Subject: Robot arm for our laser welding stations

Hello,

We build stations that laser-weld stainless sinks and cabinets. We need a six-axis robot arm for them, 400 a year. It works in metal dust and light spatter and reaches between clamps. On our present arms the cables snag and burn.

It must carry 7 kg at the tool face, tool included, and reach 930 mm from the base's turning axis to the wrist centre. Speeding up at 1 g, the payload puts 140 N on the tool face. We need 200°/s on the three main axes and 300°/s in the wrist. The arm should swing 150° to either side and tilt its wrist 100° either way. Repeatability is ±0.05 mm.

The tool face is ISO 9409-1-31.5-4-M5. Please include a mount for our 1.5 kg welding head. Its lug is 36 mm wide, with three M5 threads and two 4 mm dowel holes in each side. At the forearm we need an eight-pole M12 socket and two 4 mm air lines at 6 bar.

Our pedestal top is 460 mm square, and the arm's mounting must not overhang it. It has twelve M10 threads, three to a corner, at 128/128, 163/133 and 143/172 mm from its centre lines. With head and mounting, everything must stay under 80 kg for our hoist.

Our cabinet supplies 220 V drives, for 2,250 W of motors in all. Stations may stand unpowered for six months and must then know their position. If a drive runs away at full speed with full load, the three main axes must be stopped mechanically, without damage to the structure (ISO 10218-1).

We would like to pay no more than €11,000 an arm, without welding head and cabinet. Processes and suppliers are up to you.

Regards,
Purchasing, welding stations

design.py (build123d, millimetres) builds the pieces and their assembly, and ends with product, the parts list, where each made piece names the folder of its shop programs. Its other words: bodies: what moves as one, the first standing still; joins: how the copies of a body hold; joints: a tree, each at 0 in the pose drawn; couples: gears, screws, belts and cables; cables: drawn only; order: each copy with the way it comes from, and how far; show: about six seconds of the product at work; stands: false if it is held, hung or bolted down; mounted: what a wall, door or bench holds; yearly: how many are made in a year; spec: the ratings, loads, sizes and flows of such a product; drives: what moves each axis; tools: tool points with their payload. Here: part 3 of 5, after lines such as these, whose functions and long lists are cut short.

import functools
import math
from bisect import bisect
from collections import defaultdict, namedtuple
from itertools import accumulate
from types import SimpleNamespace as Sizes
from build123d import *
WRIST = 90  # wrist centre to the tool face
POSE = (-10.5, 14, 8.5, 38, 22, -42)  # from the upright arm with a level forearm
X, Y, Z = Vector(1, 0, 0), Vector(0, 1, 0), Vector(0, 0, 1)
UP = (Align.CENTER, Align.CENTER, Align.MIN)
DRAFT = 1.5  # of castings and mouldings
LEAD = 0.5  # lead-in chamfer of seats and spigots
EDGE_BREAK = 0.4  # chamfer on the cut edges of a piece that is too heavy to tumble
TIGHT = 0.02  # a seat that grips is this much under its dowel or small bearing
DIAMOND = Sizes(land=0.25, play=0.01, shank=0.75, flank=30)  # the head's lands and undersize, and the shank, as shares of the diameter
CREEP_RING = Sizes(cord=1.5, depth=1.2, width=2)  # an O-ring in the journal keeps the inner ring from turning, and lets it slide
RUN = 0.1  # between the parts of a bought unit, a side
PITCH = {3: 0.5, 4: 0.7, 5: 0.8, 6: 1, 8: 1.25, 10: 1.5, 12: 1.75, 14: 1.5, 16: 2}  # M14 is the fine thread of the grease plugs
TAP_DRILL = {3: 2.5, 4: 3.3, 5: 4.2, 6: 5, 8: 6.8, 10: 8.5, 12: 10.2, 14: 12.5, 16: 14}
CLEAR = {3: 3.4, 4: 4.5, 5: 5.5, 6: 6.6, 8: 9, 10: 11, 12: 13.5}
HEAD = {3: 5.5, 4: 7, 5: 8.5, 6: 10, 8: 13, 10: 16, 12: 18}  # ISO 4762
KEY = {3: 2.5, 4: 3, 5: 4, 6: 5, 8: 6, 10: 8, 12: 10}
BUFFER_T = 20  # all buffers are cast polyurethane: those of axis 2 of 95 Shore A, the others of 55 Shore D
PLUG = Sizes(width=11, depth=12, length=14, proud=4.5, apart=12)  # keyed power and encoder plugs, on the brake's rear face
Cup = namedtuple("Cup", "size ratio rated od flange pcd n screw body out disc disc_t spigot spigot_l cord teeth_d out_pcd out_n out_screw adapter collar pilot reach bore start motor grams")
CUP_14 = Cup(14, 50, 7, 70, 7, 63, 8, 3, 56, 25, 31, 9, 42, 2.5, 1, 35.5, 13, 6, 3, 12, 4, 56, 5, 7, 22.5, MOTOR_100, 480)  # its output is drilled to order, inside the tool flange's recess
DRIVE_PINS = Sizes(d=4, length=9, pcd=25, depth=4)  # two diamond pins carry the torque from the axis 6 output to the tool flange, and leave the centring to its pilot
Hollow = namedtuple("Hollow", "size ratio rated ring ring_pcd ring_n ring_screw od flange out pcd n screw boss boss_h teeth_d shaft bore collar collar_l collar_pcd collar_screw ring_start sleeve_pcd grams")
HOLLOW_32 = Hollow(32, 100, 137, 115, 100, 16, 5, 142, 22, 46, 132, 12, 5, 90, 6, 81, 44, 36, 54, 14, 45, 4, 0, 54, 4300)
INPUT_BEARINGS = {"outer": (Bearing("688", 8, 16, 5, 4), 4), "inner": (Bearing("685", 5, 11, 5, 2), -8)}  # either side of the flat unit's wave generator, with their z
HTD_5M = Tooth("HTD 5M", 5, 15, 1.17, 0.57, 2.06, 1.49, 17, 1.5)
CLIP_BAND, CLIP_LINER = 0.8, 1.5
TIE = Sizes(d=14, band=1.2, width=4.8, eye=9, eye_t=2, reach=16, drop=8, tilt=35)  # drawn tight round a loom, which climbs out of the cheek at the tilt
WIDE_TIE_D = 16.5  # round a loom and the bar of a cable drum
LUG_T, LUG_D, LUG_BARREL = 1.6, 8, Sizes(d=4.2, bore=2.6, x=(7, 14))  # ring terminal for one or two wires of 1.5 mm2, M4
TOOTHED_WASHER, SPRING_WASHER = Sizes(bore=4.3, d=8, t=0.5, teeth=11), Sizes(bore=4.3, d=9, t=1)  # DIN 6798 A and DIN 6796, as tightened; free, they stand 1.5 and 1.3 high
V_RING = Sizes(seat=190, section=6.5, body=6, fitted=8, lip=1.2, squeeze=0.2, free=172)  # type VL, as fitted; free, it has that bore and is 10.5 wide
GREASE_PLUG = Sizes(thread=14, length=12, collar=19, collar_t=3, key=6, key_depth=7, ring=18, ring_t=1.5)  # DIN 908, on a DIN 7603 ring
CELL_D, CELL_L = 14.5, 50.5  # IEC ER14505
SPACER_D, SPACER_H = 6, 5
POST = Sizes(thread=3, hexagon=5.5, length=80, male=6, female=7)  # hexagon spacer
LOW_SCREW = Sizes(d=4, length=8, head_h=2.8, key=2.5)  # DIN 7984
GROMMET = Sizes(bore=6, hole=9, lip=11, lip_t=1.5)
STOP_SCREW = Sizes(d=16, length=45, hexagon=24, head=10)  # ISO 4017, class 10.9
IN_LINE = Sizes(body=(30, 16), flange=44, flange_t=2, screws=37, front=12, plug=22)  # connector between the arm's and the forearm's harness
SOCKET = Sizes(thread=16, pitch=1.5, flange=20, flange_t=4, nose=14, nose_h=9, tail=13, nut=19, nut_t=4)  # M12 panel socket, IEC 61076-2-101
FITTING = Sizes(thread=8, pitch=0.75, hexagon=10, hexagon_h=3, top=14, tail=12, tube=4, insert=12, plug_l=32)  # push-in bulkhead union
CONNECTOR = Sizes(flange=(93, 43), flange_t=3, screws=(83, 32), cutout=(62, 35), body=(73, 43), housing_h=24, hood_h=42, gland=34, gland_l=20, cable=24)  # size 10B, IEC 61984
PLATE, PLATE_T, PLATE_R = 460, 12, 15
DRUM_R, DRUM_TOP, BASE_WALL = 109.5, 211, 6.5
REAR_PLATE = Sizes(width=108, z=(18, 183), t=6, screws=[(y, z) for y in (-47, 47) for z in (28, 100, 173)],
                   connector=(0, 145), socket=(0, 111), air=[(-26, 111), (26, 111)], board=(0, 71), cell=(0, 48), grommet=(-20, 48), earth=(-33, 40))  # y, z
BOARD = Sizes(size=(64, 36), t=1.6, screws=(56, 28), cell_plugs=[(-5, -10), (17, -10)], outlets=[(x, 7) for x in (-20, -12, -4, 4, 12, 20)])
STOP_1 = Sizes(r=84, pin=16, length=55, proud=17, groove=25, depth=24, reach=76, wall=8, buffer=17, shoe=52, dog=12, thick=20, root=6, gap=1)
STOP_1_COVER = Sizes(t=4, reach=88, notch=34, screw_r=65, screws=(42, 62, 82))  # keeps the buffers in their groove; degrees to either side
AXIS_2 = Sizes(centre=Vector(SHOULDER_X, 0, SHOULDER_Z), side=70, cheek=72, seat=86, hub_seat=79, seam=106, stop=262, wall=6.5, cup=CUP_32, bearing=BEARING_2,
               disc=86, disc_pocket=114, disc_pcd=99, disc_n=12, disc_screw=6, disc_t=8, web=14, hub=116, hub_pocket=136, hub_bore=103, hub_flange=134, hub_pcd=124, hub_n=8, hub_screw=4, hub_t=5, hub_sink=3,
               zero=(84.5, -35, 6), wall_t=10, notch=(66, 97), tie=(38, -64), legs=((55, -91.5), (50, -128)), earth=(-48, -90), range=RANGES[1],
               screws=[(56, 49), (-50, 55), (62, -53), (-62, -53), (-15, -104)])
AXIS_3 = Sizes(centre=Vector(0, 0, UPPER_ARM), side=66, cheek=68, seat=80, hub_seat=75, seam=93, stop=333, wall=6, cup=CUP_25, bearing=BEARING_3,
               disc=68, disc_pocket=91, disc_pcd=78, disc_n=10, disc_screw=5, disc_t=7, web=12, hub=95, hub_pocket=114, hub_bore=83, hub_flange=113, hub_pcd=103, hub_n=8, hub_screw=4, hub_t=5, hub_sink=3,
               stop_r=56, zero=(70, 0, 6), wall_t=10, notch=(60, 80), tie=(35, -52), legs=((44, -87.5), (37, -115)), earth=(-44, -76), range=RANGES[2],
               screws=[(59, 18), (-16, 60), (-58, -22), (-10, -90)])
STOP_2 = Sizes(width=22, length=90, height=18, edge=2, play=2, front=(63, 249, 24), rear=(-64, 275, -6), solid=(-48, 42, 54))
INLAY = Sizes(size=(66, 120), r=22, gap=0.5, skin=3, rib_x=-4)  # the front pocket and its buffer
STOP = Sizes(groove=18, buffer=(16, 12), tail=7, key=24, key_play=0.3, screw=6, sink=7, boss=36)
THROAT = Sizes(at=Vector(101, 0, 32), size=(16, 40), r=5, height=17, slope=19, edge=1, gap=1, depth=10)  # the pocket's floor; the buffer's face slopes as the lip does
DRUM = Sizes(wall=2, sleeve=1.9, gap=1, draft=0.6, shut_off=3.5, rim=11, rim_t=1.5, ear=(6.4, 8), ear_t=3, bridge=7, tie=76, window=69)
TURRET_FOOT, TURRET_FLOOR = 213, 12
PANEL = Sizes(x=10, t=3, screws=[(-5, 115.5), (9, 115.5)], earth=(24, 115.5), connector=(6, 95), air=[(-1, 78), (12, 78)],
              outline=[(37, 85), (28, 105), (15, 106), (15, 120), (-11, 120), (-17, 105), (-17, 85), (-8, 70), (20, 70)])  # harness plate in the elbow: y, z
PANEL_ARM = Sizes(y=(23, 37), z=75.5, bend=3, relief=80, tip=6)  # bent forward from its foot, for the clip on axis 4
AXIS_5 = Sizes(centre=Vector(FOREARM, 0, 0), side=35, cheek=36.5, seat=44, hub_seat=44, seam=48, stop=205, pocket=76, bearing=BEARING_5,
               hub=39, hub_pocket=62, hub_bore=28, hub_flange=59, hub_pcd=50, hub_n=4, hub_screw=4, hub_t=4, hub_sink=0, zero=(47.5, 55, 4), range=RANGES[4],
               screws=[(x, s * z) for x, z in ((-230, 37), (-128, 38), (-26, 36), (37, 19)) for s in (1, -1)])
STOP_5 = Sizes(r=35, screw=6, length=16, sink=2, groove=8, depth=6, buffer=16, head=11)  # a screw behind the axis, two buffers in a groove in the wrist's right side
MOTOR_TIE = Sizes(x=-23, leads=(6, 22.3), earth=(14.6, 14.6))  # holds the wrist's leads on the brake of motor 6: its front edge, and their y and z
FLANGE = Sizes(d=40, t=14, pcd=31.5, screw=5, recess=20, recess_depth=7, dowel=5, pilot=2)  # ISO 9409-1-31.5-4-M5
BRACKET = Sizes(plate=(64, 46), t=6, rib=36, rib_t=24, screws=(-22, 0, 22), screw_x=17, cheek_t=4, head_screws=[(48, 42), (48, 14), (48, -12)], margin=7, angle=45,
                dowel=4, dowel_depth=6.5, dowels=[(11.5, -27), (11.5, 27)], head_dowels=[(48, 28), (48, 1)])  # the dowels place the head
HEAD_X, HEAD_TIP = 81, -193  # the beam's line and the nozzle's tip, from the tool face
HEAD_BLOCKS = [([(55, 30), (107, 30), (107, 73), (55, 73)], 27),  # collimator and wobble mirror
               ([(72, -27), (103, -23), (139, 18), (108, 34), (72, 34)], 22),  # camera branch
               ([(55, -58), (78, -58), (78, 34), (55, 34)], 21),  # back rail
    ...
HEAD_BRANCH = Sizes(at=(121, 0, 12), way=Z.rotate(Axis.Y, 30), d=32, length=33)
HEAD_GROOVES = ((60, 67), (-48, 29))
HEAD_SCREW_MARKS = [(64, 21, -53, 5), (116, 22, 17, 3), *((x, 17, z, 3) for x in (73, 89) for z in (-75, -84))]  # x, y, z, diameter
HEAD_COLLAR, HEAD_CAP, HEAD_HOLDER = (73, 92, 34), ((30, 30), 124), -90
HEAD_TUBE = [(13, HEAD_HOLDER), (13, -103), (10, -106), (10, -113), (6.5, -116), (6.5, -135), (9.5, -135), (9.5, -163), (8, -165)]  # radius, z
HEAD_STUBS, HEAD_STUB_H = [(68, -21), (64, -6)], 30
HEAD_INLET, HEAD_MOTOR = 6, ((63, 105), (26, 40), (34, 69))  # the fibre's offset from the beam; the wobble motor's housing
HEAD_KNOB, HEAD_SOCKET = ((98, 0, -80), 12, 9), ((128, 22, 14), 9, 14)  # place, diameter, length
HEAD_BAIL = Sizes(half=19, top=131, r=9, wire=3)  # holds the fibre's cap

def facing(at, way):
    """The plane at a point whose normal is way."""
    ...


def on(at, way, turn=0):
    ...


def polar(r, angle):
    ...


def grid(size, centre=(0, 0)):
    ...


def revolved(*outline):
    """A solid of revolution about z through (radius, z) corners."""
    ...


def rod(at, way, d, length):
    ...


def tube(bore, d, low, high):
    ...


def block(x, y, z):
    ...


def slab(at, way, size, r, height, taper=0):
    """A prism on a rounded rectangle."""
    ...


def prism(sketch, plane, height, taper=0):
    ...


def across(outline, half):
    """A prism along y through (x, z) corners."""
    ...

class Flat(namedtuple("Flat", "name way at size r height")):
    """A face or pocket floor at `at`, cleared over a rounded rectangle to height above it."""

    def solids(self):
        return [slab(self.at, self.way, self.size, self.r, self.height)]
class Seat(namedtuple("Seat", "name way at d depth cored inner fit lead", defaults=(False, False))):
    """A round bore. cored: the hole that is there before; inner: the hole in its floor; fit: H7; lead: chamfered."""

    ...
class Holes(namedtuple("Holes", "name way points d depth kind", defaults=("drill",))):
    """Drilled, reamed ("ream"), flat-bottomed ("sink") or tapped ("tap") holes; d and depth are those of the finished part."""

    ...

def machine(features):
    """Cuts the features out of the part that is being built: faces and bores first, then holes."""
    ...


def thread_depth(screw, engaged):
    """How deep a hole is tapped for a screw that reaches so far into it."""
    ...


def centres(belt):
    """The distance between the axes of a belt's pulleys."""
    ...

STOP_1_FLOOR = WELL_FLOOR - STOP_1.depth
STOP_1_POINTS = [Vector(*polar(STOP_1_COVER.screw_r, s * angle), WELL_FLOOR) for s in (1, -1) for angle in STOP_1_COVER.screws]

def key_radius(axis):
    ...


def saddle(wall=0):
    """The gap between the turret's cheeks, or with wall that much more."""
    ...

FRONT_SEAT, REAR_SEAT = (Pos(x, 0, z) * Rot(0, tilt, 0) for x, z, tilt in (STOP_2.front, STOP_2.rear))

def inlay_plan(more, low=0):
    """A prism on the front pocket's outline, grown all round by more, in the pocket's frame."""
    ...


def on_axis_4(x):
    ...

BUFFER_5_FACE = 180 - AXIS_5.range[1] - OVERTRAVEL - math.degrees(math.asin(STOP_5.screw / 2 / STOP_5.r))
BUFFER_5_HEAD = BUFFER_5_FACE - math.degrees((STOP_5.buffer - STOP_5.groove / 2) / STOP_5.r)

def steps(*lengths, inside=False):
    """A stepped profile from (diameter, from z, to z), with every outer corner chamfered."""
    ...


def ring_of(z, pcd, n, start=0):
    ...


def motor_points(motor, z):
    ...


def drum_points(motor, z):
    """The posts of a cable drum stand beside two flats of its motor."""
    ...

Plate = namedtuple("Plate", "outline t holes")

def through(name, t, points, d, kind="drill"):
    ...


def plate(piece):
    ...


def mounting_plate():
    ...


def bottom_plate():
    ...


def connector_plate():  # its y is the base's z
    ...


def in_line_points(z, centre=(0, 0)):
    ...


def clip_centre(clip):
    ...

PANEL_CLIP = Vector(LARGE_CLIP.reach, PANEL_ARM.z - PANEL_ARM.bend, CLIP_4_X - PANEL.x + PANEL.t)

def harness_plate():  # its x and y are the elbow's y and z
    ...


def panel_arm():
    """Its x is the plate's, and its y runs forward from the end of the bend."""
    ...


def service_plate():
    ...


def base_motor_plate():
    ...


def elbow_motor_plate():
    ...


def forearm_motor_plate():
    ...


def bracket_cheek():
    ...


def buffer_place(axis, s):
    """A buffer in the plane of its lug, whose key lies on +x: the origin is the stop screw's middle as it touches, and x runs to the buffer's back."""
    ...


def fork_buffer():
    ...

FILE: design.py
def stop_lug(axis):
    """An arc with a round key, and a keyhole at each end for a buffer's tail."""
    back, key, half = STOP_SCREW.d / 2 + STOP.buffer[1], key_radius(axis), STOP.groove / 2
    inner, outer, tail = ((buffer_place(axis, 1) * Pos(x, y, 0)).position for x, y in ((back, -half - 4), (back, half + 4), (back + STOP.tail / 3, 0)))
    upper = [(inner.X, inner.Y), (outer.X, outer.Y), (2 * key, outer.Y)]
    with BuildSketch() as outline:
        Circle(axis.stop_r + half - STOP.key_play / 2)
        Circle(axis.stop_r - half, mode=Mode.SUBTRACT)
        Polygon(*[(x, -y) for x, y in upper], *reversed(upper), align=None, mode=Mode.INTERSECT)
        with Locations((key, 0)):
            Circle((STOP.key - STOP.key_play) / 2)
    return Plate(outline.sketch, BUFFER_T, [Holes("counterbore", Z, [Vector(key, 0, BUFFER_T)], HEAD[STOP.screw] + 1, STOP.sink, "sink"), through("screw", BUFFER_T, [(key, 0)], CLEAR[STOP.screw]),
                                            through("keyholes", BUFFER_T, [(tail.X, s * tail.Y) for s in (1, -1)], STOP.tail, "sink")])


def elbow_stop_lug():
    return stop_lug(AXIS_3)


def base_buffer():
    """About axis 1. It lies loose along the outside of its groove, which leaves it room to swell, from the slider's shoe to the groove's end."""
    stop, width = STOP_1, STOP_1.groove - 0.4
    with BuildSketch() as outline:
        SlotArc(Edge.make_circle(stop.r, start_angle=0, end_angle=stop.reach), width)
        Circle(stop.r + width / 2 - stop.buffer, mode=Mode.SUBTRACT)
        Rectangle(2 * DRUM_R, stop.shoe, mode=Mode.SUBTRACT)
    return Plate(outline.sketch, BUFFER_T, [])


def stop_slider():  # its y is the base's z, from the groove's floor
    stop, shoe = STOP_1, STOP_1.depth - STOP_1.gap
    with BuildSketch() as outline:
        Rectangle(stop.shoe, shoe, align=(Align.CENTER, Align.MIN))
        Rectangle(stop.dog, TURRET_FOOT - stop.gap - STOP_1_FLOOR, align=(Align.CENTER, Align.MIN))
        fillet([v for v in outline.vertices() if abs(v.Y - shoe) < 0.1 and abs(v.X) < stop.dog], stop.root)
        fillet(outline.vertices().group_by(Axis.Y)[0], 3)
    return Plate(outline.sketch, stop.thick, [])


def stop_cover():  # about axis 1
    cover, half = STOP_1_COVER, STOP_1.groove / 2

    def sector(angle):
        return (0, 0), *(polar(3 * DRUM_R, share * angle) for share in (-1, 0, 1))

    with BuildSketch(mode=Mode.PRIVATE) as notch:
        Polygon(*sector(cover.notch), align=None)
        Circle(STOP_1.r - half - 0.5, mode=Mode.SUBTRACT)
    with BuildSketch() as outline:
        Circle(STOP_1.r + half - 0.5)
        Circle(HOLLOW_32.ring / 2 + 1, mode=Mode.SUBTRACT)
        Polygon(*sector(cover.reach), align=None, mode=Mode.INTERSECT)
        add(notch.sketch, mode=Mode.SUBTRACT)
        fillet([v for v in outline.vertices() if abs(v.Y) > 1], 2)
        with Locations([(point.X, point.Y) for point in STOP_1_POINTS]):
            Circle(CLEAR[4] / 2, mode=Mode.SUBTRACT)
    return Plate(outline.sketch, cover.t, [])


def rear_buffer():  # its y is up from the pocket's floor
    with BuildSketch() as outline:
        Rectangle(STOP_2.width, STOP_2.height, align=(Align.CENTER, Align.MIN))
        fillet(outline.vertices().group_by(Axis.Y)[-1], STOP_2.edge)
    return Plate(outline.sketch, STOP_2.length, [])


def wrist_buffer():
    """About axis 5; its head is pressed into the groove's end."""
    half = (STOP_5.groove - 1) / 2
    with BuildSketch() as outline:
        Circle(STOP_5.r + half)
        Circle(STOP_5.r - half, mode=Mode.SUBTRACT)
        Polygon((0, 0), polar(2 * STOP_5.r, BUFFER_5_HEAD), polar(2 * STOP_5.r, BUFFER_5_FACE), align=None, mode=Mode.INTERSECT)
        with Locations(polar(STOP_5.r, BUFFER_5_HEAD)):
            Circle(STOP_5.head / 2 + 0.1)
    return Plate(outline.sketch, STOP_5.depth, [])


PLATES = {piece.__name__.replace("_", " "): piece() for piece in (mounting_plate, bottom_plate, connector_plate, service_plate, harness_plate, base_motor_plate, elbow_motor_plate, forearm_motor_plate,
                                                                  bracket_cheek, stop_slider, stop_cover, elbow_stop_lug, base_buffer, rear_buffer, fork_buffer, wrist_buffer)}


def make_mounting_plate():
    piece = PLATES["mounting plate"]
    with BuildPart() as part:
        extrude(piece.outline, amount=piece.t, dir=Z)
        chamfer(part.edges().filter_by(Plane.XY), EDGE_BREAK)
        machine(piece.holes)
    return part.part


def make_bottom_plate():
    return plate(PLATES["bottom plate"])


def make_connector_plate():
    return plate(PLATES["connector plate"])


def make_service_plate():
    return plate(PLATES["service plate"])


def make_base_motor_plate():
    return plate(PLATES["base motor plate"])


def make_elbow_motor_plate():
    return plate(PLATES["elbow motor plate"])


def make_forearm_motor_plate():
    return plate(PLATES["forearm motor plate"])


def make_bracket_cheek():
    return plate(PLATES["bracket cheek"])


def make_harness_plate():
    piece, (inner, outer), bend = PLATES["harness plate"], PANEL_ARM.y, PANEL_ARM.bend
    with BuildPart() as part:
        extrude(piece.outline, amount=piece.t, dir=Z)
        with BuildSketch(Plane.YZ.offset(inner)):
            with Locations((PANEL_ARM.z, piece.t + bend)):
                Circle(bend + piece.t)
                Circle(bend, mode=Mode.SUBTRACT)
                Rectangle(bend + piece.t, bend + piece.t, align=Align.MAX, mode=Mode.INTERSECT)
        extrude(amount=outer - inner)
        add(prism(panel_arm(), Plane.XZ.shift_origin((0, 0, piece.t + bend)).offset(-PANEL_CLIP.Y), piece.t))
        machine(piece.holes)
    return part.part


def make_stop_slider():
    return plate(PLATES["stop slider"])


def make_stop_cover():
    return plate(PLATES["stop cover"])


def make_elbow_stop_lug():
    return plate(PLATES["elbow stop lug"])


def make_base_buffer():
    return plate(PLATES["base buffer"])


def inlay_hollow():
    """The room under the front buffer's skin, round its rib."""
    rib = slab((INLAY.rib_x, 0, 0), Z, (STOP_2.width, STOP_2.length), STOP_2.width / 4, 2 * STOP_2.height)
    return inlay_plan(-INLAY.gap - INLAY.skin) - saddle(INLAY.skin).moved(FRONT_SEAT.inverse()) - rib


def make_front_buffer():
    with BuildPart() as buffer:
        add(inlay_plan(-INLAY.gap))
        add(saddle().moved(FRONT_SEAT.inverse()), mode=Mode.SUBTRACT)
        add(inlay_hollow(), mode=Mode.SUBTRACT)
    return buffer.part

def make_rear_buffer():
    return plate(PLATES["rear buffer"])


def make_fork_buffer():
    return plate(PLATES["fork buffer"])


def make_throat_buffer():  # it stands on the pocket's floor
    with BuildPart() as buffer:
        with BuildSketch():
            RectangleRounded(*THROAT.size, THROAT.r)
        extrude(amount=2 * THROAT.height, taper=DRAFT)
        split(bisect_by=Plane(Pos(0, 0, THROAT.height) * Rot(0, -THROAT.slope, 0)), keep=Keep.BOTTOM)
        fillet(buffer.faces().sort_by(Axis.Z)[-1].edges(), THROAT.edge)
    return buffer.part


def make_wrist_buffer():
    return plate(PLATES["wrist buffer"])


def make_backup_board():
    with BuildPart() as board:
        with BuildSketch():
            Rectangle(*BOARD.size)
            with GridLocations(*BOARD.screws, 2, 2):
                Circle(1.6, mode=Mode.SUBTRACT)
        extrude(amount=BOARD.t)
    return board.part


# ================================================================ sawn and milled pieces, and the moulded cable drums
# The bracket's z is the flange's axis, and its y the way of the flange's dowel.
BRACKET_SIZE = BRACKET.plate[::-1]
BRACKET_CUTS = [
    Seat("recess for the flange", -Z, Vector(0, 0, -FLANGE.pilot), FLANGE.d, FLANGE.pilot, 0, 0, True, True),
    Holes("dowel", -Z, ring_of(0, FLANGE.pcd, 1, 90), FLANGE.dowel - TIGHT, 6, "ream"),
    *(Flat("rebate for a cheek", Z, Vector(side * (BRACKET.rib + 20) / 2, 0, BRACKET.t), (20, BRACKET_SIZE[1] + 30), 8, BRACKET.rib_t - BRACKET.t + 1) for side in (1, -1)),
    Holes("counterbores", Z, ring_of(BRACKET.rib_t, FLANGE.pcd, 4, 45), 10, BRACKET.rib_t - BRACKET.t, "sink"),
    Holes("flange screws", Z, ring_of(BRACKET.t, FLANGE.pcd, 4, 45), CLEAR[FLANGE.screw], BRACKET.t + FLANGE.pilot + 1),
    *(Holes("cheek screws", X * side, [Vector(side * BRACKET.rib / 2, y, BRACKET.screw_x) for y in BRACKET.screws], 5, thread_depth(5, 8), "tap") for side in (1, -1)),
    Holes("cheek dowels", X, [Vector(BRACKET.rib / 2, *BRACKET.dowels[0][::-1])], BRACKET.dowel, BRACKET.rib + 1, "ream"),
    *(Holes("diamond pin", X * side, [Vector(side * BRACKET.rib / 2, *BRACKET.dowels[1][::-1])], BRACKET.dowel, BRACKET.dowel_depth, "ream") for side in (1, -1)),
]


def make_head_bracket():
    with BuildPart() as bracket:
        with BuildSketch(Plane.XY.offset(-FLANGE.pilot)):
            RectangleRounded(*BRACKET_SIZE, 3)
        extrude(amount=BRACKET.rib_t + FLANGE.pilot)
        machine(BRACKET_CUTS)
    return bracket.part


def octagon_corner(motor, less=0):
    """Of a motor's body, which is square with its corners cut back for the screw heads."""
    flat, corner = motor.frame / 2 - less, (motor.pcd - HEAD[motor.screw]) / 2 - 0.3 - less
    return flat, corner * math.sqrt(2) - flat


def drum_levels(axis):
    """The z of a cable drum's posts' feet and of its floor, and the radius of its bore. Its z runs to the right from the link's middle, and its y up."""
    return axis.cup.adapter + axis.cup.out + 1 - axis.side, axis.hub_seat + axis.hub_t + DRUM.gap, math.hypot(*octagon_corner(axis.cup.motor)) + 0.4


def drum_radii(axis):
    """Of the sleeve's inside at the floor, of the ties' middles, and of the rim."""
    rim = axis.hub_pocket / 2 - 1.5
    return axis.hub_bore / 2 - DRUM.gap - DRUM.sleeve, rim - DRUM.rim_t - TIE.band - WIDE_TIE_D / 2 - 0.2, rim


def drum_tie_seats(axis):
    """Under the middle of each tie, on the floor's lower face; x points outward."""
    return [Rot(0, 0, s * DRUM.tie - 90) * Pos(drum_radii(axis)[1], 0, drum_levels(axis)[1]) for s in (1, -1)]


def drum_bore(axis):
    """The (radius, z) corners of the inside above the floor: round the brake, round the encoder, and under the looms' fixed legs."""
    motor, lean, (leg_r, leg_y) = axis.cup.motor, math.tan(math.radians(DRUM.draft)), axis.legs[1]
    feet, floor, bore = drum_levels(axis)
    brake, tail, neck = feet + motor.brake + 0.5, feet + motor.length + 0.5, math.hypot(*octagon_corner(motor, motor.frame / 20)) + 0.4
    lengths = (bore, floor, brake), (neck, brake + 4, tail), (leg_r - TIE.d / 2 - 2.5 - DRUM.wall, tail + 3, 5 - leg_y)
    return [corner for r, low, high in lengths for corner in ((r + lean * (high - low), low), (r, high))]


def drum_window(axis):
    """For the looms and the motor's plugs. It leans all round, as the mould's halves shut on each other there."""
    (feet, floor, _), lining = drum_levels(axis), drum_radii(axis)[0]
    height = feet + axis.cup.motor.brake + PLUG.length + 1.5 - floor
    with BuildSketch(mode=Mode.PRIVATE) as sector:
        Polygon((0, 0), *(polar(3 * lining, share * DRUM.window - 90) for share in (-1, 0, 1)), align=None)
    cone = Solid.make_cone(lining, lining - height * math.tan(math.radians(DRUM.shut_off)), height, Plane.XY.offset(floor))
    return cone & prism(sector.sketch, Plane.XY.offset(floor), height, DRUM.shut_off)


def drum_ear(axis, outside):
    """The outline of an ear, out to x = outside."""
    inside = drum_points(axis.cup.motor, 0)[0].X - DRUM.ear[0] / 2
    with BuildSketch(mode=Mode.PRIVATE) as outline:
        with Locations((inside, 0)):
            Rectangle(outside - inside, DRUM.ear[1], align=(Align.MIN, Align.CENTER))
    return outline.sketch


def drum_slots(axis):
    """Over the ears, for their screws. The three sides on which the mould's halves shut lean more than the outer one."""
    top, outside = drum_levels(axis)[0] + POST.length + DRUM.ear_t, drum_radii(axis)[0] + 0.2
    height = drum_bore(axis)[-1][1] - top + 1
    slot = prism(drum_ear(axis, outside), Plane.XY.offset(top), height, -DRUM.shut_off) & slab(Z * top, Z, (2 * outside, 2 * outside), 1, height, -DRUM.draft)
    return [slot.moved(Rot(0, 0, turn)) for turn in (0, 180)]


def drum_backing(axis):
    """Two flats in the neck, beside those of the encoder, keep the wall behind the slots."""
    bore, top, lean = drum_bore(axis), drum_levels(axis)[0] + POST.length + DRUM.ear_t, math.tan(math.radians(DRUM.shut_off))
    low, high, inside = bore[2][1] - 1.5, bore[-1][1], drum_ear(axis, drum_radii(axis)[0]).bounding_box().min.X - DRUM.wall
    neck = revolved((0, bore[0][1]), *((r + DRUM.wall / 4, z) for r, z in bore), (0, high))
    flat = neck & across([(inside - lean * (low - top), low), (2 * inside, low), (2 * inside, high), (inside - lean * (high - top), high)], inside)
    return [flat.moved(Rot(0, 0, turn)) for turn in (0, 180)]


def cable_drum(axis):
    """A sleeve that lines the hub, a trough for the looms' moving legs, and a tube round the motor's tail. Two ears in the sleeve lie on the posts."""
    (feet, floor, _), (lining, _, rim), bore = drum_levels(axis), drum_radii(axis), drum_bore(axis)
    wall, lean, half, start = DRUM.wall, math.tan(math.radians(DRUM.draft)), TIE.width / 2 + 0.3, axis.side - axis.bearing.width - 3
    sleeve, thinning = lining + DRUM.sleeve, lean * (floor - start)
    outside = [(bore[0][0] + wall, floor + wall), *((r + wall, z + 1) for r, z in bore[1:-1]), (bore[-1][0] + wall, bore[-1][1])]
    with BuildPart() as drum:
        with BuildSketch(Plane.XZ):
            Polygon((lining + thinning, start), (sleeve - thinning, start), (sleeve, floor), (rim, floor), (rim - lean * DRUM.rim, floor + DRUM.rim),
                    (rim - DRUM.rim_t, floor + DRUM.rim), (rim - DRUM.rim_t - lean * DRUM.rim, floor + wall), *outside, *reversed(bore), (lining, floor), align=None)
        revolve(axis=Axis.Z)
        add([prism(drum_ear(axis, lining + DRUM.sleeve / 3), Plane.XY.offset(feet + POST.length), DRUM.ear_t).moved(Rot(0, 0, turn)) for turn in (0, 180)])
        add(drum_backing(axis))
        add([drum_window(axis), *drum_slots(axis)], mode=Mode.SUBTRACT)
        add(bores(drum_points(axis.cup.motor, feet + POST.length + DRUM.ear_t), Z, CLEAR[POST.thread], DRUM.ear_t), mode=Mode.SUBTRACT)
        with Locations(drum_tie_seats(axis)):  # a tie passes through a slot in the floor, under a bridge
            Box(DRUM.bridge + 5, 2 * half, wall, align=UP, mode=Mode.SUBTRACT)
            with Locations(Z * wall):
                Box(DRUM.bridge, 2 * (half + wall), wall, align=UP)
    return drum.part


def make_shoulder_drum():
    return cable_drum(AXIS_2)


def make_elbow_drum():
    return cable_drum(AXIS_3)


# ================================================================ standard parts
def hexagon(af, low, high):
    return Solid.extrude(Face(Wire.make_polygon([(*polar(af / math.sqrt(3), 60 * k), low) for k in range(6)])), Z * (high - low))


def bores(points, way, d, depth):
    """Plain holes that run from their points into a bought part."""
    return [rod(point, -way, d, depth) for point in points]


def threads(points, way, d, depth, pitch=None, male=False):
    return [{"male": male, "d": d, "pitch": pitch or PITCH[d], "from": list(point), "to": list(point - way * depth)} for point in points]


@functools.cache
def make_screw(d, length):  # ISO 4762
    tip, head = min(0.12 * d, 0.6), HEAD[d] / 2
    with BuildPart() as screw:
        add(revolved((0, -length), (d / 2 - tip, -length), (d / 2, tip - length), (d / 2, 0), (head, 0), (head, 0.9 * d), (head - 0.1 * d, d), (0, d)))
        add(hexagon(KEY[d], 0.45 * d, d), mode=Mode.SUBTRACT)
    return screw.part


def make_low_screw():  # DIN 7984
    screw = LOW_SCREW
    with BuildPart() as part:
        add([revolved((0, -screw.length), *steps((screw.d, -screw.length, 1)), (0, 1)), rod((0, 0, 0), Z, HEAD[screw.d], screw.head_h)])
        add(hexagon(screw.key, 0.5, screw.head_h), mode=Mode.SUBTRACT)
    return part.part


def make_post():
    with BuildPart() as post:
        add([hexagon(POST.hexagon, 0, POST.length), rod((0, 0, 0), -Z, POST.thread, POST.male)])
        add(bores([Z * POST.length], Z, POST.thread, POST.female), mode=Mode.SUBTRACT)
    return post.part


def make_stop_screw():  # ISO 4017
    r, length = STOP_SCREW.d / 2, STOP_SCREW.length
    with BuildPart() as screw:
        add([revolved((0, -length), (r - 0.6, -length), (r, 0.6 - length), (r, 0), (0, 0)), hexagon(STOP_SCREW.hexagon, 0, STOP_SCREW.head)])
    return screw.part


@functools.cache
def make_set_screw(d, length):  # ISO 4026
    with BuildPart() as screw:
        add(revolved((0, -length), (0.38 * d, -length), (d / 2, 0.12 * d - length), (d / 2, 0), (0, 0)))
        add(hexagon(d / 2, -0.39 * length, 0), mode=Mode.SUBTRACT)
    return screw.part


@functools.cache
def make_dowel(d, length):  # ISO 2338
    with BuildPart() as dowel:
        Cylinder(d / 2, length, align=UP)
        chamfer(dowel.edges().filter_by(GeomType.CIRCLE), d / 10)
    return dowel.part


@functools.cache
def make_diamond_pin(d, length, shank):
    """Its round shank begins at z = 0; its wider head bears on two lands, on the x axis."""
    head, half = d * (1 - DIAMOND.play), d * DIAMOND.land / 2
    land = math.sqrt(head ** 2 / 4 - half ** 2)
    waist = half + land * math.tan(math.radians(DIAMOND.flank))
    with BuildPart() as pin:
        with Locations((0, 0, shank)):
            Cylinder(head / 2, length - shank, align=UP)
        chamfer(pin.edges().sort_by(Axis.Z)[-1], d / 10)
        with BuildSketch():
            Polygon((d, 0), (land, half), (0, waist), (-land, half), (-d, 0), (-land, -half), (0, -waist), (land, -half), align=None)
        extrude(amount=length, mode=Mode.INTERSECT)
        Cylinder(d * DIAMOND.shank / 2, shank, align=UP)
        chamfer(pin.edges().sort_by(Axis.Z)[0], d / 10)
    return pin.part


def make_stop_pin():  # ISO 8735, with a thread to pull it by
    with BuildPart() as pin:
        add(make_dowel(STOP_1.pin, STOP_1.length))
        add(rod((0, 0, 0), Z, TAP_DRILL[8], 12), mode=Mode.SUBTRACT)
    return pin.part


def make_o_ring(bore, cord):
    with BuildPart() as ring:
        Torus((bore + cord) / 2, cord / 2)
    return ring.part


def creep_ring(bearing):
    """The bore and the cord of the O-ring in a bearing's journal."""
    return round(bearing.d - 2 * CREEP_RING.cord), CREEP_RING.cord


def make_v_ring():
    """Its back lies on z = 0; it is stretched onto its seat, and its lip is bent back by the face that it runs on."""
    ring, bore = V_RING, V_RING.seat / 2 - V_RING.squeeze
    outside, tip = V_RING.seat / 2 + ring.section, -ring.fitted - ring.squeeze
    with BuildPart() as part:
        with BuildSketch(Plane.XZ):
            Polygon((bore, 0), (bore, -ring.body - 0.5), (outside - 0.5, tip), (outside + 0.5, tip), (outside + 0.5, tip + ring.lip / 2), (bore + ring.lip, ring.lip - ring.body - 0.5),
                    (outside, 1.5 - ring.body), (outside, 0), align=None)
        revolve(axis=Axis.Z)
    return part.part


@functools.cache
def make_toothed_washer():
    washer = TOOTHED_WASHER
    with BuildPart() as part:
        with BuildSketch():
            Circle(washer.d / 2)
            Circle(washer.bore / 2, mode=Mode.SUBTRACT)
            with PolarLocations(washer.d / 2, washer.teeth):
                Rectangle(2, 0.4, mode=Mode.SUBTRACT)
        extrude(amount=washer.t)
    return part.part


@functools.cache
def make_spring_washer():
    with BuildPart() as washer:
        add(tube(SPRING_WASHER.bore, SPRING_WASHER.d, 0, SPRING_WASHER.t))
    return washer.part


@functools.cache
def make_spacer():
    with BuildPart() as spacer:
        add(tube(3.2, SPACER_D, 0, SPACER_H))
    return spacer.part


@functools.cache
def make_clip(clip):
    """A rubber-lined P-clip; its screw stands at the origin."""
    centre = clip_centre(clip)
    with BuildPart() as part:
        add([rod(centre - Y * clip.width / 2, Y, 2 * centre.Z, clip.width), rod((0, 0, 0), Z, clip.width - 0.4, 2 * CLIP_BAND),
             block((0, clip.reach), (0.2 - clip.width / 2, clip.width / 2 - 0.2), (0, 2 * CLIP_BAND))])
        add([rod(centre - Y * clip.width, Y, clip.d, 2 * clip.width), rod(-Z, Z, clip.hole, 4)], mode=Mode.SUBTRACT)
    return part.part


def make_cell():
    with BuildPart() as cell:
        Cylinder(CELL_D / 2, CELL_L)
        fillet(cell.edges().filter_by(GeomType.CIRCLE), 1)
    return cell.part


def tie_centre(s):
    return Vector(-s * TIE.reach, -TIE.drop, TIE.eye_t / 2)


@functools.cache
def make_tie(s):
    """A cable tie with a mounting head; its screw stands at the origin."""
    centre, way = tie_centre(s), Y.rotate(Axis.X, TIE.tilt)
    neck = Vector(centre.X + s * (TIE.d + TIE.band) / 2, centre.Y, 0)
    with BuildPart() as tie:
        with BuildSketch():
            Circle(TIE.eye / 2)
            SlotCenterPoint(neck / 2, neck, TIE.width - 1)
        extrude(amount=TIE.eye_t)
        add(rod(centre - way * TIE.width / 2, way, TIE.d + 2 * TIE.band, TIE.width))
        add([rod(centre - way * TIE.width, way, TIE.d, 2 * TIE.width), rod(-Z, Z, CLEAR[4], 4)], mode=Mode.SUBTRACT)
    return tie.part


@functools.cache
def make_earth_lug():
    (start, end), middle = LUG_BARREL.x, Z * LUG_BARREL.d / 2
    with BuildPart() as lug:
        add([rod((0, 0, 0), Z, LUG_D, LUG_T), block((0, start + 0.5), (-1.9, 1.9), (0, LUG_T)), rod(middle + X * start, X, LUG_BARREL.d - 0.1, end - start)])
        add([rod(-Z, Z, 4.3, 4), rod(middle + X * (start + 1), X, LUG_BARREL.bore, end)], mode=Mode.SUBTRACT)
    return lug.part


@functools.cache
def make_drum_tie():
    with BuildPart() as tie:
        add(tube(WIDE_TIE_D, WIDE_TIE_D + 2 * TIE.band, -TIE.width / 2, TIE.width / 2))
    return tie.part


def make_motor_tie():
    """Drawn tight round the brake of motor 6, with two leads on its top and the earth wire on an upper corner. Its x and y are the wrist's y and z."""
    (flat, cut), (across, up), (y, z) = octagon_corner(CUP_14.motor), MOTOR_TIE.leads, MOTOR_TIE.earth
    with BuildSketch(mode=Mode.PRIVATE) as inside:
        Polygon((flat, -cut), (flat, cut), (y + 1, z + 1), (across + 1.5, up + 2.3), (-across - 1.5, up + 2.3), (-flat, cut), (-flat, -cut), (-cut, -flat), (cut, -flat), align=None)
    with BuildPart() as tie:
        with BuildSketch():
            offset(inside.sketch, TIE.band)
            add(inside.sketch, mode=Mode.SUBTRACT)
        extrude(amount=-TIE.width)
    return tie.part


def make_grommet():
    bore, neck, lip, t = GROMMET.bore / 2, GROMMET.hole / 2, GROMMET.lip / 2, REAR_PLATE.t
    with BuildPart() as grommet:
        add(revolved((bore, -GROMMET.lip_t), (neck, -GROMMET.lip_t), (lip, 0), (neck, 0), (neck, t), (lip, t), (lip, t + GROMMET.lip_t), (bore, t + GROMMET.lip_t)))
    return grommet.part


def make_in_line_socket():
    """Its flange lies on the plate at z = 0, and the plug comes from above."""
    with BuildPart() as socket:
        add([slab(-Z * (IN_LINE.front + PANEL.t), Z, IN_LINE.body, 1, IN_LINE.front + PANEL.t + 10), slab((0, 0, 0), Z, (IN_LINE.flange, IN_LINE.body[1] + 2), 3, IN_LINE.flange_t)])
        add([in_line_nose(), *bores(in_line_points(IN_LINE.flange_t), Z, CLEAR[3], IN_LINE.flange_t)], mode=Mode.SUBTRACT)
    return socket.part


def in_line_nose():
    """One cut corner keys it."""
    x, y = (side / 2 - 1.5 for side in IN_LINE.body)
    return Solid.extrude(Face(Wire.make_polygon([(-x, -y, 2), (x, -y, 2), (x, y - 3, 2), (x - 3, y, 2), (-x, y, 2)])), Z * 8)


def make_in_line_plug():
    with BuildPart() as plug:
        add([slab(Z * 10, Z, IN_LINE.body, 1, IN_LINE.plug - 10), in_line_nose()])
    return plug.part


@functools.cache
def make_grease_plug():
    plug = GREASE_PLUG
    with BuildPart() as part:
        add(revolved((0, -plug.length), *steps((plug.thread, -plug.length, 0), (plug.collar, 0, plug.collar_t)), (0, plug.collar_t)))
        add(hexagon(plug.key, plug.collar_t - plug.key_depth, plug.collar_t), mode=Mode.SUBTRACT)
    return part.part


@functools.cache
def make_sealing_ring():
    with BuildPart() as ring:
        add(tube(GREASE_PLUG.thread + 0.2, GREASE_PLUG.ring, 0, GREASE_PLUG.ring_t))
    return ring.part


@functools.cache
def make_socket():
    top = SOCKET.flange_t + SOCKET.nose_h
    with BuildPart() as socket:
        add([hexagon(SOCKET.flange - 2, 0, SOCKET.flange_t), rod(-Z * SOCKET.tail, Z, SOCKET.thread, SOCKET.tail), rod((0, 0, 0), Z, SOCKET.nose, top)])
        add([tube(8.2, SOCKET.nose - 2, SOCKET.flange_t, top), *bores(ring_of(top, 5.5, 7) + [Z * top], Z, 0.9, 6), block((3.3, 5), (-0.7, 0.7), (SOCKET.flange_t, top))], mode=Mode.SUBTRACT)
    return socket.part


@functools.cache
def make_nut(thread, af, height):
    with BuildPart() as nut:
        add(hexagon(af, 0, height))
        add(rod((0, 0, 0), Z, thread, height), mode=Mode.SUBTRACT)
    return nut.part


@functools.cache
def make_air_fitting():
    """It takes a tube at each end."""
    top, end, r, bore = FITTING.top, -FITTING.tail, FITTING.thread / 2, FITTING.tube / 2
    with BuildPart() as fitting:
        add([hexagon(FITTING.hexagon, 0, FITTING.hexagon_h),
             revolved((0, end), (r - 0.5, end), (r, end + 0.5), (r, top - 3), (r - 1, top - 3), (r - 1, top - 1.5), (r, top - 1.5), (r, top), (0, top))])
        add(revolved((0, end), (bore, end), (bore, end + FITTING.insert), (1.25, end + FITTING.insert), (1.25, top - FITTING.insert), (bore, top - FITTING.insert), (bore, top), (0, top)), mode=Mode.SUBTRACT)
    return fitting.part


def make_blanking_plug():
    with BuildPart() as plug:
        add(revolved((0, 0), *steps((FITTING.tube, 0, FITTING.insert + 2), (6, FITTING.insert + 2, FITTING.plug_l)), (0, FITTING.plug_l)))
    return plug.part


CONNECTOR_POINTS = [Vector(x, y, CONNECTOR.flange_t) for x, y in grid(CONNECTOR.screws)]
HOOD_TOP = CONNECTOR.housing_h + CONNECTOR.hood_h


def make_connector_housing():
    """The bulkhead housing with its insert, which reaches through the plate, and its two locking levers."""
    (length, width), height = CONNECTOR.body, CONNECTOR.housing_h
    with BuildPart() as housing:
        add([slab((0, 0, 0), Z, CONNECTOR.flange, 3, CONNECTOR.flange_t), slab((0, 0, 0), Z, (length, width - 1), 6, height),
             slab((0, 0, 0), -Z, (CONNECTOR.cutout[0] - 3, CONNECTOR.cutout[1] - 3), 3, REAR_PLATE.t), slab((0, 0, height), Z, (length - 12, width - 12), 3, 10)])
        add([slab((side * (length / 2 + 2), 0, height - 8), Z, (6, 20), 2, 7) for side in (1, -1)])
        add(bores(CONNECTOR_POINTS, Z, CLEAR[4], CONNECTOR.flange_t), mode=Mode.SUBTRACT)
    return housing.part


def make_connector_hood():
    (length, width), low = CONNECTOR.body, CONNECTOR.housing_h
    with BuildPart() as hood:
        add(slab((0, 0, low), Z, (length, width), 6, CONNECTOR.hood_h, 2))
        fillet(hood.edges().group_by(Axis.Z)[-1], 4)
        add([hexagon(CONNECTOR.gland, HOOD_TOP, HOOD_TOP + 7), rod(Z * HOOD_TOP, Z, CONNECTOR.gland - 2, CONNECTOR.gland_l)])
        add(slab((0, 0, low), Z, (length - 12, width - 12), 3, 30), mode=Mode.SUBTRACT)
    return hood.part


# ================================================================ servo motors
# The mounting face is z = 0, the shaft points up, and the plugs lie toward +x.
def octagon(motor, low, high, less=0):
    flat, cut = octagon_corner(motor, less)
    return Solid.extrude(Face(Wire.make_polygon([Vector(*p, low).rotate(Axis.Z, 90 * k) for k in range(4) for p in ((flat, -cut), (flat, cut))])), Z * (high - low))


def key(motor, end, play=0):
    """A parallel key (DIN 6885, h9) on +x with a tapered nose, or with play its way (D10), whose mouth is flared."""
    (low, high), half, lead = end, motor.key / 2 + play / 10, motor.key / 3
    side = [(half + lead, low), (half, low + lead), (half, high)] if play else [(half, low), (half, high - 2 * lead), (half - lead, high)]
    return Solid.extrude(Face(Wire.make_polygon([(0, y, z) for y, z in side + [(-y, z) for y, z in reversed(side)]])), X * (motor.shaft / 2 + 0.4 * motor.key + play))


def plug_place(motor, k):
    """k = 0: power and brake; k = 1: encoder."""
    return Pos(motor.frame / 2 + PLUG.proud - PLUG.depth / 2, (k - 0.5) * PLUG.apart, -motor.brake)


def plug_nose():
    outline = [(-5.5, -3), (-0.5, -3), (0.5, -2), (0.5, 3), (-5.5, 3)]
    return Solid.extrude(Face(Wire.make_polygon([(x, y, 0) for x, y in outline])), Z * 5)


@functools.cache
def make_stator(motor):
    with BuildPart() as stator:
        with BuildSketch():
            Rectangle(motor.frame, motor.frame)
            Circle(motor.pcd / 2 + motor.screw + 0.2, mode=Mode.INTERSECT)
            with Locations(motor_points(motor, 0)):
                Circle(CLEAR[motor.screw] / 2, mode=Mode.SUBTRACT)
        extrude(amount=-motor.flange)
        add([octagon(motor, -motor.stator, -motor.flange), revolved((0, 0), *steps((motor.pilot - 0.02, -1, motor.pilot_h))[2:], (0, motor.pilot_h)), rod((0, 0, 0), Z, motor.pilot - 0.02, motor.pilot_h - LEAD)])
        add([rod(Z * (motor.flange - motor.stator), Z, 0.55 * motor.frame, motor.stator - 3 * motor.flange), rod(-Z * motor.stator, Z, motor.shaft + 1 + RUN, motor.stator + 5)], mode=Mode.SUBTRACT)
    return stator.part


@functools.cache
def make_brake(motor):
    with BuildPart() as brake:
        add(octagon(motor, -motor.brake, -motor.stator))
        add([rod(-Z * motor.stator, -Z, 0.7 * motor.frame, 8), rod(-Z * motor.stator, -Z, motor.shaft + 2, motor.brake), *(plug_nose().moved(plug_place(motor, k)) for k in (0, 1))], mode=Mode.SUBTRACT)
    return brake.part


@functools.cache
def make_encoder(motor):
    step = motor.frame / 2 + PLUG.proud - PLUG.depth - 0.5
    with BuildPart() as encoder:
        add(octagon(motor, -motor.length, -motor.brake, motor.frame / 20))
        chamfer(encoder.edges().group_by(Axis.Z)[0], 1.5)
        add([block((step, 50), (-50, 50), (-motor.length, -motor.brake)), rod(-Z * motor.brake, -Z, 0.5 * motor.frame, motor.length - motor.brake - 4)], mode=Mode.SUBTRACT)
    return encoder.part


@functools.cache
def make_rotor(motor):
    """Shaft, magnets, brake disc and code disc."""
    magnets, disc, code = (motor.flange + 1 - motor.stator, -2 * motor.flange - 1), (-motor.stator - 6, -motor.stator - 2), (-motor.brake - 6, -motor.brake - 4)
    with BuildPart() as rotor:
        add([rod(Z * code[0], Z, motor.shaft + 1, motor.pilot_h - code[0]), revolved((0, 0), *steps((motor.shaft, 0, motor.shaft_l)), (0, motor.shaft_l))])
        add([rod(Z * low, Z, share * motor.frame - 1, high - low) for share, (low, high) in ((0.55, magnets), (0.7, disc), (0.5, code))])
        add(key(motor, (motor.pilot_h + 5, motor.shaft_l - LEAD)))
        add(bores([Z * motor.shaft_l], Z, motor.end_screw, 2.5 * motor.end_screw), mode=Mode.SUBTRACT)
    return rotor.part


@functools.cache
def make_plug():
    with BuildPart() as plug:
        add(slab((0, 0, 0), -Z, (PLUG.depth, PLUG.width), 1.5, PLUG.length))
        add(plug_nose())
    return plug.part


# ================================================================ strain wave units and bearings; only the axis 6 unit shows
FLEX_WALL, WAVE_WEB, HOLLOW_FLOOR = 0.8, {19: 3, 14: 3, 8: 2}, 9


def race(r, z, size):
    return revolved((r - size, z), (r, z - size), (r + size, z), (r, z + size))


def race_of(unit):
    """Its radius, height and half diagonal."""
    if isinstance(unit, Hollow):
        return unit.ring / 2, unit.out - 0.66 * unit.flange, 0.15 * unit.flange
    low, high = (unit.out - unit.disc_t, unit.out - 2.5) if isinstance(unit, Cup) else (-unit.body_l, unit.disc_t - unit.out)
    return unit.disc / 2, (low + high) / 2, 0.3 * (high - low)


def make_rollers(unit):
    with BuildPart() as rollers:
        add(race(*race_of(unit)))
    return rollers.part


def unit_part(outline, unit, play, holes=()):
    r, z, size = race_of(unit)
    with BuildPart() as part:
        add(revolved(*outline))
        add([race(r, z, size + play), *holes], mode=Mode.SUBTRACT)
    return part.part


def make_cup_housing(cup):
    teeth, step, end, bore = cup.teeth_d / 2, cup.out - cup.disc_t - 0.25, cup.out - 2.5, cup.disc / 2 + RUN
    outer = steps((cup.spigot - 0.02, -cup.spigot_l, 0), (cup.od, 0, cup.flange), (cup.body, cup.flange, end))
    return unit_part([(teeth, -cup.spigot_l), *outer, (bore, end), (bore, step), (teeth, step)], cup, 0,
                     bores(ring_of(cup.flange, cup.pcd, cup.n, cup.start), Z, CLEAR[cup.screw], cup.flange))


def output_points(cup):
    return ring_of(cup.out, cup.out_pcd, cup.out_n)


def make_cup_output(cup):
    """The output disc with the flexible cup."""
    low, wall, rim, bore = cup.out - cup.disc_t, cup.teeth_d / 2 - 0.2, 1 - cup.spigot_l, cup.bore / 2
    neck = min(cup.disc / 2, wall) - 3
    pins = bores(ring_of(cup.out, DRIVE_PINS.pcd, 2), Z, DRIVE_PINS.d + 0.01, DRIVE_PINS.depth + 0.5) if cup is CUP_14 else []
    return unit_part([(bore, cup.out), (bore, low - 1.5), (wall - FLEX_WALL, low - 1.5), (wall - FLEX_WALL, rim), (wall, rim), (wall, low - 0.5), (neck, low - 0.5), (neck, low),
                      *steps((cup.disc, low, cup.out))], cup, RUN / 2, bores(output_points(cup), Z, cup.out_screw, cup.disc_t - 1) + pins)


def wave_top(cup):
    return cup.motor.shaft_l - cup.adapter + WAVE_WEB[cup.motor.shaft]


def make_wave_generator(cup):
    motor, rim = cup.motor, 1 - cup.spigot_l
    low, end = motor.pilot_h + 3 - cup.adapter, motor.shaft_l - cup.adapter
    with BuildPart() as wave:
        add([rod(Z * low, Z, 1.8 * motor.shaft, wave_top(cup) - low), rod(Z * rim, Z, cup.teeth_d - 2 * FLEX_WALL - 0.6, 0.17 * cup.teeth_d)])
        add([revolved((0, low), (motor.shaft / 2 + LEAD, low), (motor.shaft / 2 + 0.01, low + LEAD), (motor.shaft / 2 + 0.01, end), (0, end)), key(motor, (low, end), 0.2),
             rod(Z * end, Z, CLEAR[motor.end_screw], 5)], mode=Mode.SUBTRACT)
    return wave.part


def ring_points(unit):
    return ring_of(0, unit.ring_pcd, unit.ring_n, unit.ring_start)


def make_hollow_ring(unit):
    top, teeth, shaft = unit.out - 0.3 * unit.flange - 0.5, unit.teeth_d / 2, unit.shaft / 2 + RUN
    return unit_part([(shaft, 0), *steps((unit.ring, 0, top)), (teeth, top), (teeth, HOLLOW_FLOOR), (shaft, HOLLOW_FLOOR)], unit, 0,
                     bores(ring_points(unit), -Z, unit.ring_screw, 2 * unit.ring_screw))


def sleeve_points(unit):
    return ring_of(unit.out + unit.boss_h, unit.sleeve_pcd, 3)


def make_hollow_flange(unit):
    """The turning flange with the hat-shaped flexspline."""
    low, under, top, wall, shaft = unit.out - unit.flange, unit.out - 0.3 * unit.flange, unit.out + unit.boss_h, unit.teeth_d / 2 - 0.2, unit.shaft / 2 + RUN
    return unit_part([(shaft, top), (shaft, under), (wall - FLEX_WALL, under), (wall - FLEX_WALL, HOLLOW_FLOOR + 2), (wall, HOLLOW_FLOOR + 2), (wall, under), (unit.ring / 2 + RUN, under),
                      (unit.ring / 2 + RUN, low), *steps((unit.od, low, unit.out), (unit.boss - 0.02, unit.out, top))], unit, RUN / 2,
                     bores(ring_of(unit.out, unit.pcd, unit.n, 15), Z, CLEAR[unit.screw], unit.flange) + bores(sleeve_points(unit), Z, 3, 7))


def collar_points(unit):
    return ring_of(-unit.collar_l, unit.collar_pcd, 6)


def make_hollow_input(unit):
    wave = HOLLOW_FLOOR + 2
    with BuildPart() as shaft:
        add([tube(unit.bore, unit.collar, -unit.collar_l, -0.5), tube(unit.bore, unit.shaft, -0.5, unit.out + unit.boss_h - 3),
             tube(unit.bore, unit.teeth_d - 2 * FLEX_WALL - 0.6, wave, wave + 0.17 * unit.teeth_d)])
        add(bores(collar_points(unit), -Z, unit.collar_screw, 10), mode=Mode.SUBTRACT)
    return shaft.part


def make_flat_housing(unit):
    shaft, teeth, bore, step = INPUT_BEARINGS["outer"][0].od / 2, unit.teeth_d / 2, unit.disc / 2 + RUN, unit.disc_t - unit.out + 0.25
    outer = steps((unit.body - 0.02, -unit.body_l, 0), (unit.od, 0, unit.flange), (unit.boss, unit.flange, unit.boss_h))
    return unit_part([(bore, -unit.body_l), *outer, (shaft, unit.boss_h), (shaft, unit.flange - 1.5), (teeth, unit.flange - 1.5), (teeth, step), (bore, step)], unit, 0,
                     bores(ring_of(unit.flange, unit.pcd, unit.n), Z, CLEAR[unit.screw], unit.flange))


def make_flat_output(unit):
    top, wall, (bearing, z) = unit.disc_t - unit.out, unit.teeth_d / 2 - 0.2, INPUT_BEARINGS["inner"]
    return unit_part([(0, -unit.out), *steps((unit.disc - 0.02, -unit.out, top))[:-2], (unit.disc / 2 - 0.01, top), (wall, top), (wall, unit.flange - 2), (wall - FLEX_WALL, unit.flange - 2),
                      (wall - FLEX_WALL, top), (bearing.od / 2, top), (bearing.od / 2, z), (0, z)],
                     unit, RUN / 2, bores(ring_of(-unit.out, unit.out_pcd, unit.out_n), -Z, unit.out_screw, unit.disc_t - 1))


def make_flat_input(unit):
    """The shaft runs in a bearing of the housing and one of the output, with the wave generator between them."""
    bearing, z = INPUT_BEARINGS["inner"]
    shoulder = z + bearing.width + RUN
    with BuildPart() as shaft:
        add([revolved((0, z + 0.5), *steps((bearing.d, z + 0.5, shoulder), (unit.shaft, shoulder, unit.shaft_end)), (0, unit.shaft_end)), rod(-Z * 1.5, Z, unit.teeth_d - 2 * FLEX_WALL - 0.6, 5)])
        add(key(unit, (unit.boss_h + 1, unit.shaft_end - LEAD)))
    return shaft.part


def make_input_bearing(which):
    bearing, z = INPUT_BEARINGS[which]
    with BuildPart() as ring:
        add(tube(bearing.d + RUN / 2, bearing.od, z, z + bearing.width))
    return ring.part


def ball_track(bearing, play=0):
    return Solid.make_torus((bearing.d + bearing.od) / 4, (bearing.od - bearing.d) * 0.14 + play, Plane.XY.offset(bearing.width / 2))


def make_outer_ring(bearing):
    land = (bearing.od - bearing.d) / 2
    with BuildPart() as ring:
        add(revolved((bearing.od / 2 - 0.27 * land, 0), *steps((bearing.od, 0, bearing.width)), (bearing.od / 2 - 0.27 * land, bearing.width)))
        add([ball_track(bearing), *(tube(bearing.d + 0.54 * land + RUN, bearing.od - 0.4 * land, z, z + 0.6) for z in (0.5, bearing.width - 1.1))])
    return ring.part


def make_inner_ring(bearing):
    land = (bearing.od - bearing.d) / 2
    with BuildPart() as ring:
        add(revolved((bearing.d / 2 + 0.27 * land, 0), *steps((bearing.d, 0, bearing.width), inside=True), (bearing.d / 2 + 0.27 * land, bearing.width)))
        add(ball_track(bearing, 0.03), mode=Mode.SUBTRACT)
    return ring.part


# ================================================================ belts and pulleys
# A stage is drawn with the driven pulley at the origin and the motor's along +x; z = 0 is the pulleys' lower rim.
def pitch_r(tooth, teeth):
    return teeth * tooth.pitch / (2 * math.pi)


def pulley_width(tooth):
    return tooth.face + 2 * tooth.rim


def pulley(tooth, teeth):
    tip, width = pitch_r(tooth, teeth) - tooth.land, pulley_width(tooth)
    with BuildPart() as wheel:
        with BuildSketch():
            Circle(tip)
            with PolarLocations(tip - tooth.height + tooth.round, teeth, 180):
                Circle(tooth.round + 0.1, mode=Mode.SUBTRACT)
        extrude(amount=width)
        add([rod(Z * z, Z, 2 * tip + 0.9 * tooth.pitch + 1, tooth.rim) for z in (0, width - tooth.rim)])
    return wheel.part


def set_screw_of(belt, motor):
    """Its size and length, and the place of its outer end."""
    d, length = (5, 10) if belt.tooth is HTD_5M else (3, 5)
    return d, length, Vector(0, motor.shaft / 2 + length, pulley_width(belt.tooth) / 2)


@functools.cache
def make_motor_pulley(belt, motor):
    d, _, end = set_screw_of(belt, motor)
    with BuildPart() as wheel:
        add(pulley(belt.tooth, belt.driver))
        add([rod(-Z, Z, motor.shaft + 0.02, 30), key(motor, (-3, 30), 0.2), rod(Z * end.Z, Y, d, 40)], mode=Mode.SUBTRACT)
    return wheel.part


def make_hollow_pulley(belt, unit, to_ring):
    """Its hub centres on the unit's collar; the unit's ring lies at z = to_ring."""
    width, reach = pulley_width(belt.tooth), to_ring - unit.collar_l
    with BuildPart() as wheel:
        add([pulley(belt.tooth, belt.driven), rod(Z * width, Z, unit.collar + 4, reach + 2 - width)])
        add([rod(-Z, Z, unit.bore, 40), rod(Z * reach, Z, unit.collar + 0.02, 3), *bores(ring_of(reach, unit.collar_pcd, 6), Z, CLEAR[unit.collar_screw], reach)], mode=Mode.SUBTRACT)
    return wheel.part


def make_belt(belt):
    tooth, apart = belt.tooth, centres(belt)
    r1, r2 = pitch_r(tooth, belt.driven), pitch_r(tooth, belt.driver)
    lean = math.asin((r1 - r2) / apart)
    wrap, span, depth = r1 * (math.pi / 2 + lean), apart * math.cos(lean), tooth.land + tooth.height - tooth.round

    def along(s, out):
        """The point s along the pitch line from the driven pulley's far side, and out from it."""
        free = min(max(s - wrap, 0), span)
        angle = math.pi - min(s, wrap) / r1 - max(s - wrap - span, 0) / r2
        r = r1 + (r2 - r1) * free / span + out
        return apart * free / span + r * math.cos(angle), r * math.sin(angle)

    def loop(out):
        a, b, c, d = (along(s, out) for s in (0, wrap, wrap + span, belt.teeth * tooth.pitch / 2))
        with BuildLine(mode=Mode.PRIVATE) as line:
            ThreePointArc((b[0], -b[1]), (a[0], 0), b)
            Line(b, c)
            ThreePointArc(c, (d[0], 0), (c[0], -c[1]))
            Line((c[0], -c[1]), (b[0], -b[1]))
        return Face(Wire(line.edges()))

    half = [along(k * tooth.pitch, -depth) for k in range(belt.teeth // 2 + 1)]
    with BuildPart() as band:
        with BuildSketch(Plane.XY.offset((pulley_width(tooth) - tooth.width) / 2)):
            add(loop(tooth.back))
            add(loop(-tooth.land), mode=Mode.SUBTRACT)
            with Locations(half + [(x, -y) for x, y in half if y > 0.1]):
                Circle(tooth.round)
        extrude(amount=tooth.width, dir=Z)
    return band.part


# ================================================================ welding head
# A bought wobble head. The beam runs down the line x = HEAD_X; the origin is the middle of the tool face.
def on_beam(*outline):
    return revolved(*outline).moved(Pos(HEAD_X, 0, 0))


def head_points(side, points=BRACKET.head_screws):
    return [Vector(x, side * BRACKET.rib / 2, z) for x, z in points]

def make_head_body():
    with BuildPart() as body:
        for outline, half in HEAD_BLOCKS:
            with BuildPart(mode=Mode.PRIVATE) as part:
                add(across(outline, half))
                chamfer(part.edges(), 1.2)
            add(part.part)
        add([rod(HEAD_BRANCH.at, HEAD_BRANCH.way, HEAD_BRANCH.d, HEAD_BRANCH.length), block(*HEAD_MOTOR), rod(HEAD_KNOB[0], X, *HEAD_KNOB[1:]), rod(HEAD_SOCKET[0], Y, *HEAD_SOCKET[1:])])
        add([block((x - 1, x + 1), sorted((side * 19.5, side * 30)), HEAD_GROOVES[1]) for x in HEAD_GROOVES[0] for side in (1, -1)], mode=Mode.SUBTRACT)
        add([rod((x, side * half, z), -Y * side, d, 2.5) for x, half, z, d in HEAD_SCREW_MARKS for side in (1, -1)], mode=Mode.SUBTRACT)
        add([hole for side in (1, -1) for hole in bores(head_points(side), Y * side, 5, 10) + bores(head_points(side, BRACKET.head_dowels), Y * side, BRACKET.dowel + 0.01, BRACKET.dowel_depth)], mode=Mode.SUBTRACT)
        add(on_beam((0, HEAD_HOLDER), (5, HEAD_HOLDER), (10, HEAD_COLLAR[0]), (0, HEAD_COLLAR[0])), mode=Mode.SUBTRACT)  # the beam's way
    return body.part


def make_fibre_socket():
    low, high, d = HEAD_COLLAR
    bail, x = HEAD_BAIL, HEAD_X + HEAD_INLET
    with BuildPart() as socket:
        with BuildLine(Plane.YZ.offset(x)) as way:
            FilletPolyline((-bail.half, high - 4), (-bail.half, bail.top), (bail.half, bail.top), (bail.half, high - 4), radius=bail.r)
        with BuildSketch(facing((x, -bail.half, high - 4), Z)):
            Circle(bail.wire / 2)
        sweep(path=way.line)
        add([rod((x, side * (d / 2 - 2), high - 4), Y * side, 2 * bail.wire, bail.half - d / 2 + 4) for side in (1, -1)])
        add(on_beam((10, low), (d / 2, low), (d / 2, low + 6), (d / 2 - 2, low + 6), (d / 2 - 2, high - 8), (d / 2, high - 8), (d / 2, high), (10, high)).moved(Pos(HEAD_INLET, 0, 0)))
    return socket.part


def make_fibre_cap():
    size, top = HEAD_CAP
    with BuildPart() as cap:
        add(slab((HEAD_X + HEAD_INLET, 0, HEAD_COLLAR[1]), Z, size, 7, top - HEAD_COLLAR[1]))
        fillet(cap.edges().group_by(Axis.Z)[-1], 4)
    return cap.part


def make_branch_cap():
    with BuildPart() as cap:
        add(rod(Vector(HEAD_BRANCH.at) + HEAD_BRANCH.way * HEAD_BRANCH.length, HEAD_BRANCH.way, HEAD_BRANCH.d + 2, 4))
        chamfer(cap.edges().filter_by(GeomType.CIRCLE), 1)
    return cap.part


def make_nozzle_tube():
    with BuildPart() as nozzle:
        add(on_beam((3.5, HEAD_HOLDER), *HEAD_TUBE, (3.5, HEAD_TUBE[-1][1])))
    return nozzle.part


def make_nozzle():
    top = HEAD_TUBE[-1][1]
    with BuildPart() as nozzle:
        add(on_beam((3.5, top), (7, top), (6.5, top - 6), (3.5, HEAD_TIP), (2, HEAD_TIP)))
    return nozzle.part


def make_hose_stub():
    with BuildPart() as stub:
        add(revolved((2, 0), (4.5, 0), (4.5, 12), (3, 12), (3, HEAD_STUB_H), (2, HEAD_STUB_H)))
    return stub.part


# ================================================================ where every copy sits, and the order of assembly
Body = namedtuple("Body", "name frame")
BASE = Body("base", Pos(0, 0, PLATE_T) * Rot(0, 0, -90))
TURRET = Body("turret", BASE.frame * Rot(0, 0, POSE[0]))
ARM = Body("upper arm", TURRET.frame * Pos(AXIS_2.centre) * Rot(0, POSE[1], 0))
ELBOW = Body("elbow", ARM.frame * Pos(AXIS_3.centre) * Rot(0, POSE[2], 0))
FORE = Body("forearm", ELBOW.frame * Pos(on_axis_4(0)) * Rot(POSE[3], 0, 0))
HAND = Body("wrist", FORE.frame * Pos(AXIS_5.centre) * Rot(0, POSE[4], 0))
TOOL = Body("tool", HAND.frame * Pos(WRIST, 0, 0) * Rot(POSE[5], 0, 0))
HEAD_FRAME = TOOL.frame * Rot(0, -BRACKET.angle, 0)

PLACES, BODIES, PIECES = defaultdict(list), defaultdict(list), {}
JOINS, JOINTS, COUPLES, DRIVES = [], [], [], []
BLACK, BRIGHT = "blackened steel", "stainless steel"


def point_in(frame, point=(0, 0, 0)):
    return (frame * Pos(Vector(point))).position


def way_in(frame, way=Z):
    return point_in(frame, way) - frame.position


def copies(name, body, *places, **entry):
    """Places copies of a piece on a body and gives their names; entry describes a bought piece."""
    if entry:
        PIECES[name] = entry
    names = [f"{name}-{len(PLACES[name]) + k + 1}" for k in range(len(places))]
    PLACES[name] += places
    BODIES[body] += names
    return names


def put(names, frame=BASE.frame, way=Z, travel=150):
    return {"put": names, "from": list(way_in(frame, way)), "travel": travel}


def group(name, steps, frame, way=Z, travel=150):
    return [{"group": name, "steps": steps}, put([f"@{name}"], frame, way, travel)]


def screws(d, length, body, frame, points, way=Z, travel=150, finish=BLACK):
    """One step: screws whose heads bear at points in a frame, and point away from way."""
    name = f"{'Screw' if finish == BLACK else 'Bright screw'} M{d}x{length}"
    names = copies(name, body, *(frame * on(point, way) for point in points), bought=f"ISO4762 M{d}x{length}", finish=finish)
    return put(names, frame, way, travel)


def dowels(d, length, body, *places):
    return copies(f"Dowel {d}x{length}", body, *places, bought=f"ISO2338 {d}x{length}")


def diamond_pins(d, length, shank, body, points, along, way):
    """Their shanks begin at the points, they point along way, and their lands lie across `along`."""
    return copies(f"Diamond pin {d}x{length}", body, *(Plane(origin=at, x_dir=way.cross(along), z_dir=way).location for at in points), material="hardened steel, 60 HRC", finish="ground steel",
                  bought=f"diamond locating pin with a large head, shank {d * DIAMOND.shank:g} m6 x {shank}, head {d * (1 - DIAMOND.play):g} x {length - shank}, steel")


def dowel_pair(d, length, shank, body, first, second, way):
    """A round dowel, and a diamond pin whose lands lie across the line between the two."""
    return dowels(d, length, body, Plane(origin=first, x_dir=way.cross(second - first), z_dir=way).location) + diamond_pins(d, length, shank, body, [second], second - first, way)


def earth_points(body, place, length=10):
    """The steps that fit a ring terminal under a screw of its own. A toothed washer bites through the oxide of the bare, greased face, and a conical one, captive on the screw, keeps the pressure."""
    seat = place * Pos(0, 0, TOOTHED_WASHER.t)
    toothed = copies("Toothed washer", body, place, bought="serrated lock washer DIN 6798 A 4.3, stainless", material="stainless steel 304", finish=BRIGHT, grams=0.15)
    lug = copies("Earth lug", body, seat, bought="bare ring terminal 2.5 mm2, M4", material="copper, tinned", finish="tin", grams=1.2)
    spring = copies("Spring washer", body, seat * Pos(0, 0, LUG_T), bought="conical spring washer DIN 6796 4, stainless", material="stainless spring steel 301", finish=BRIGHT, grams=0.4)
    return [*(put(names, place, Z, 40) for names in (toothed, lug, spring)), screws(4, length, body, seat, [Z * (LUG_T + SPRING_WASHER.t)], Z, 40, BRIGHT)]
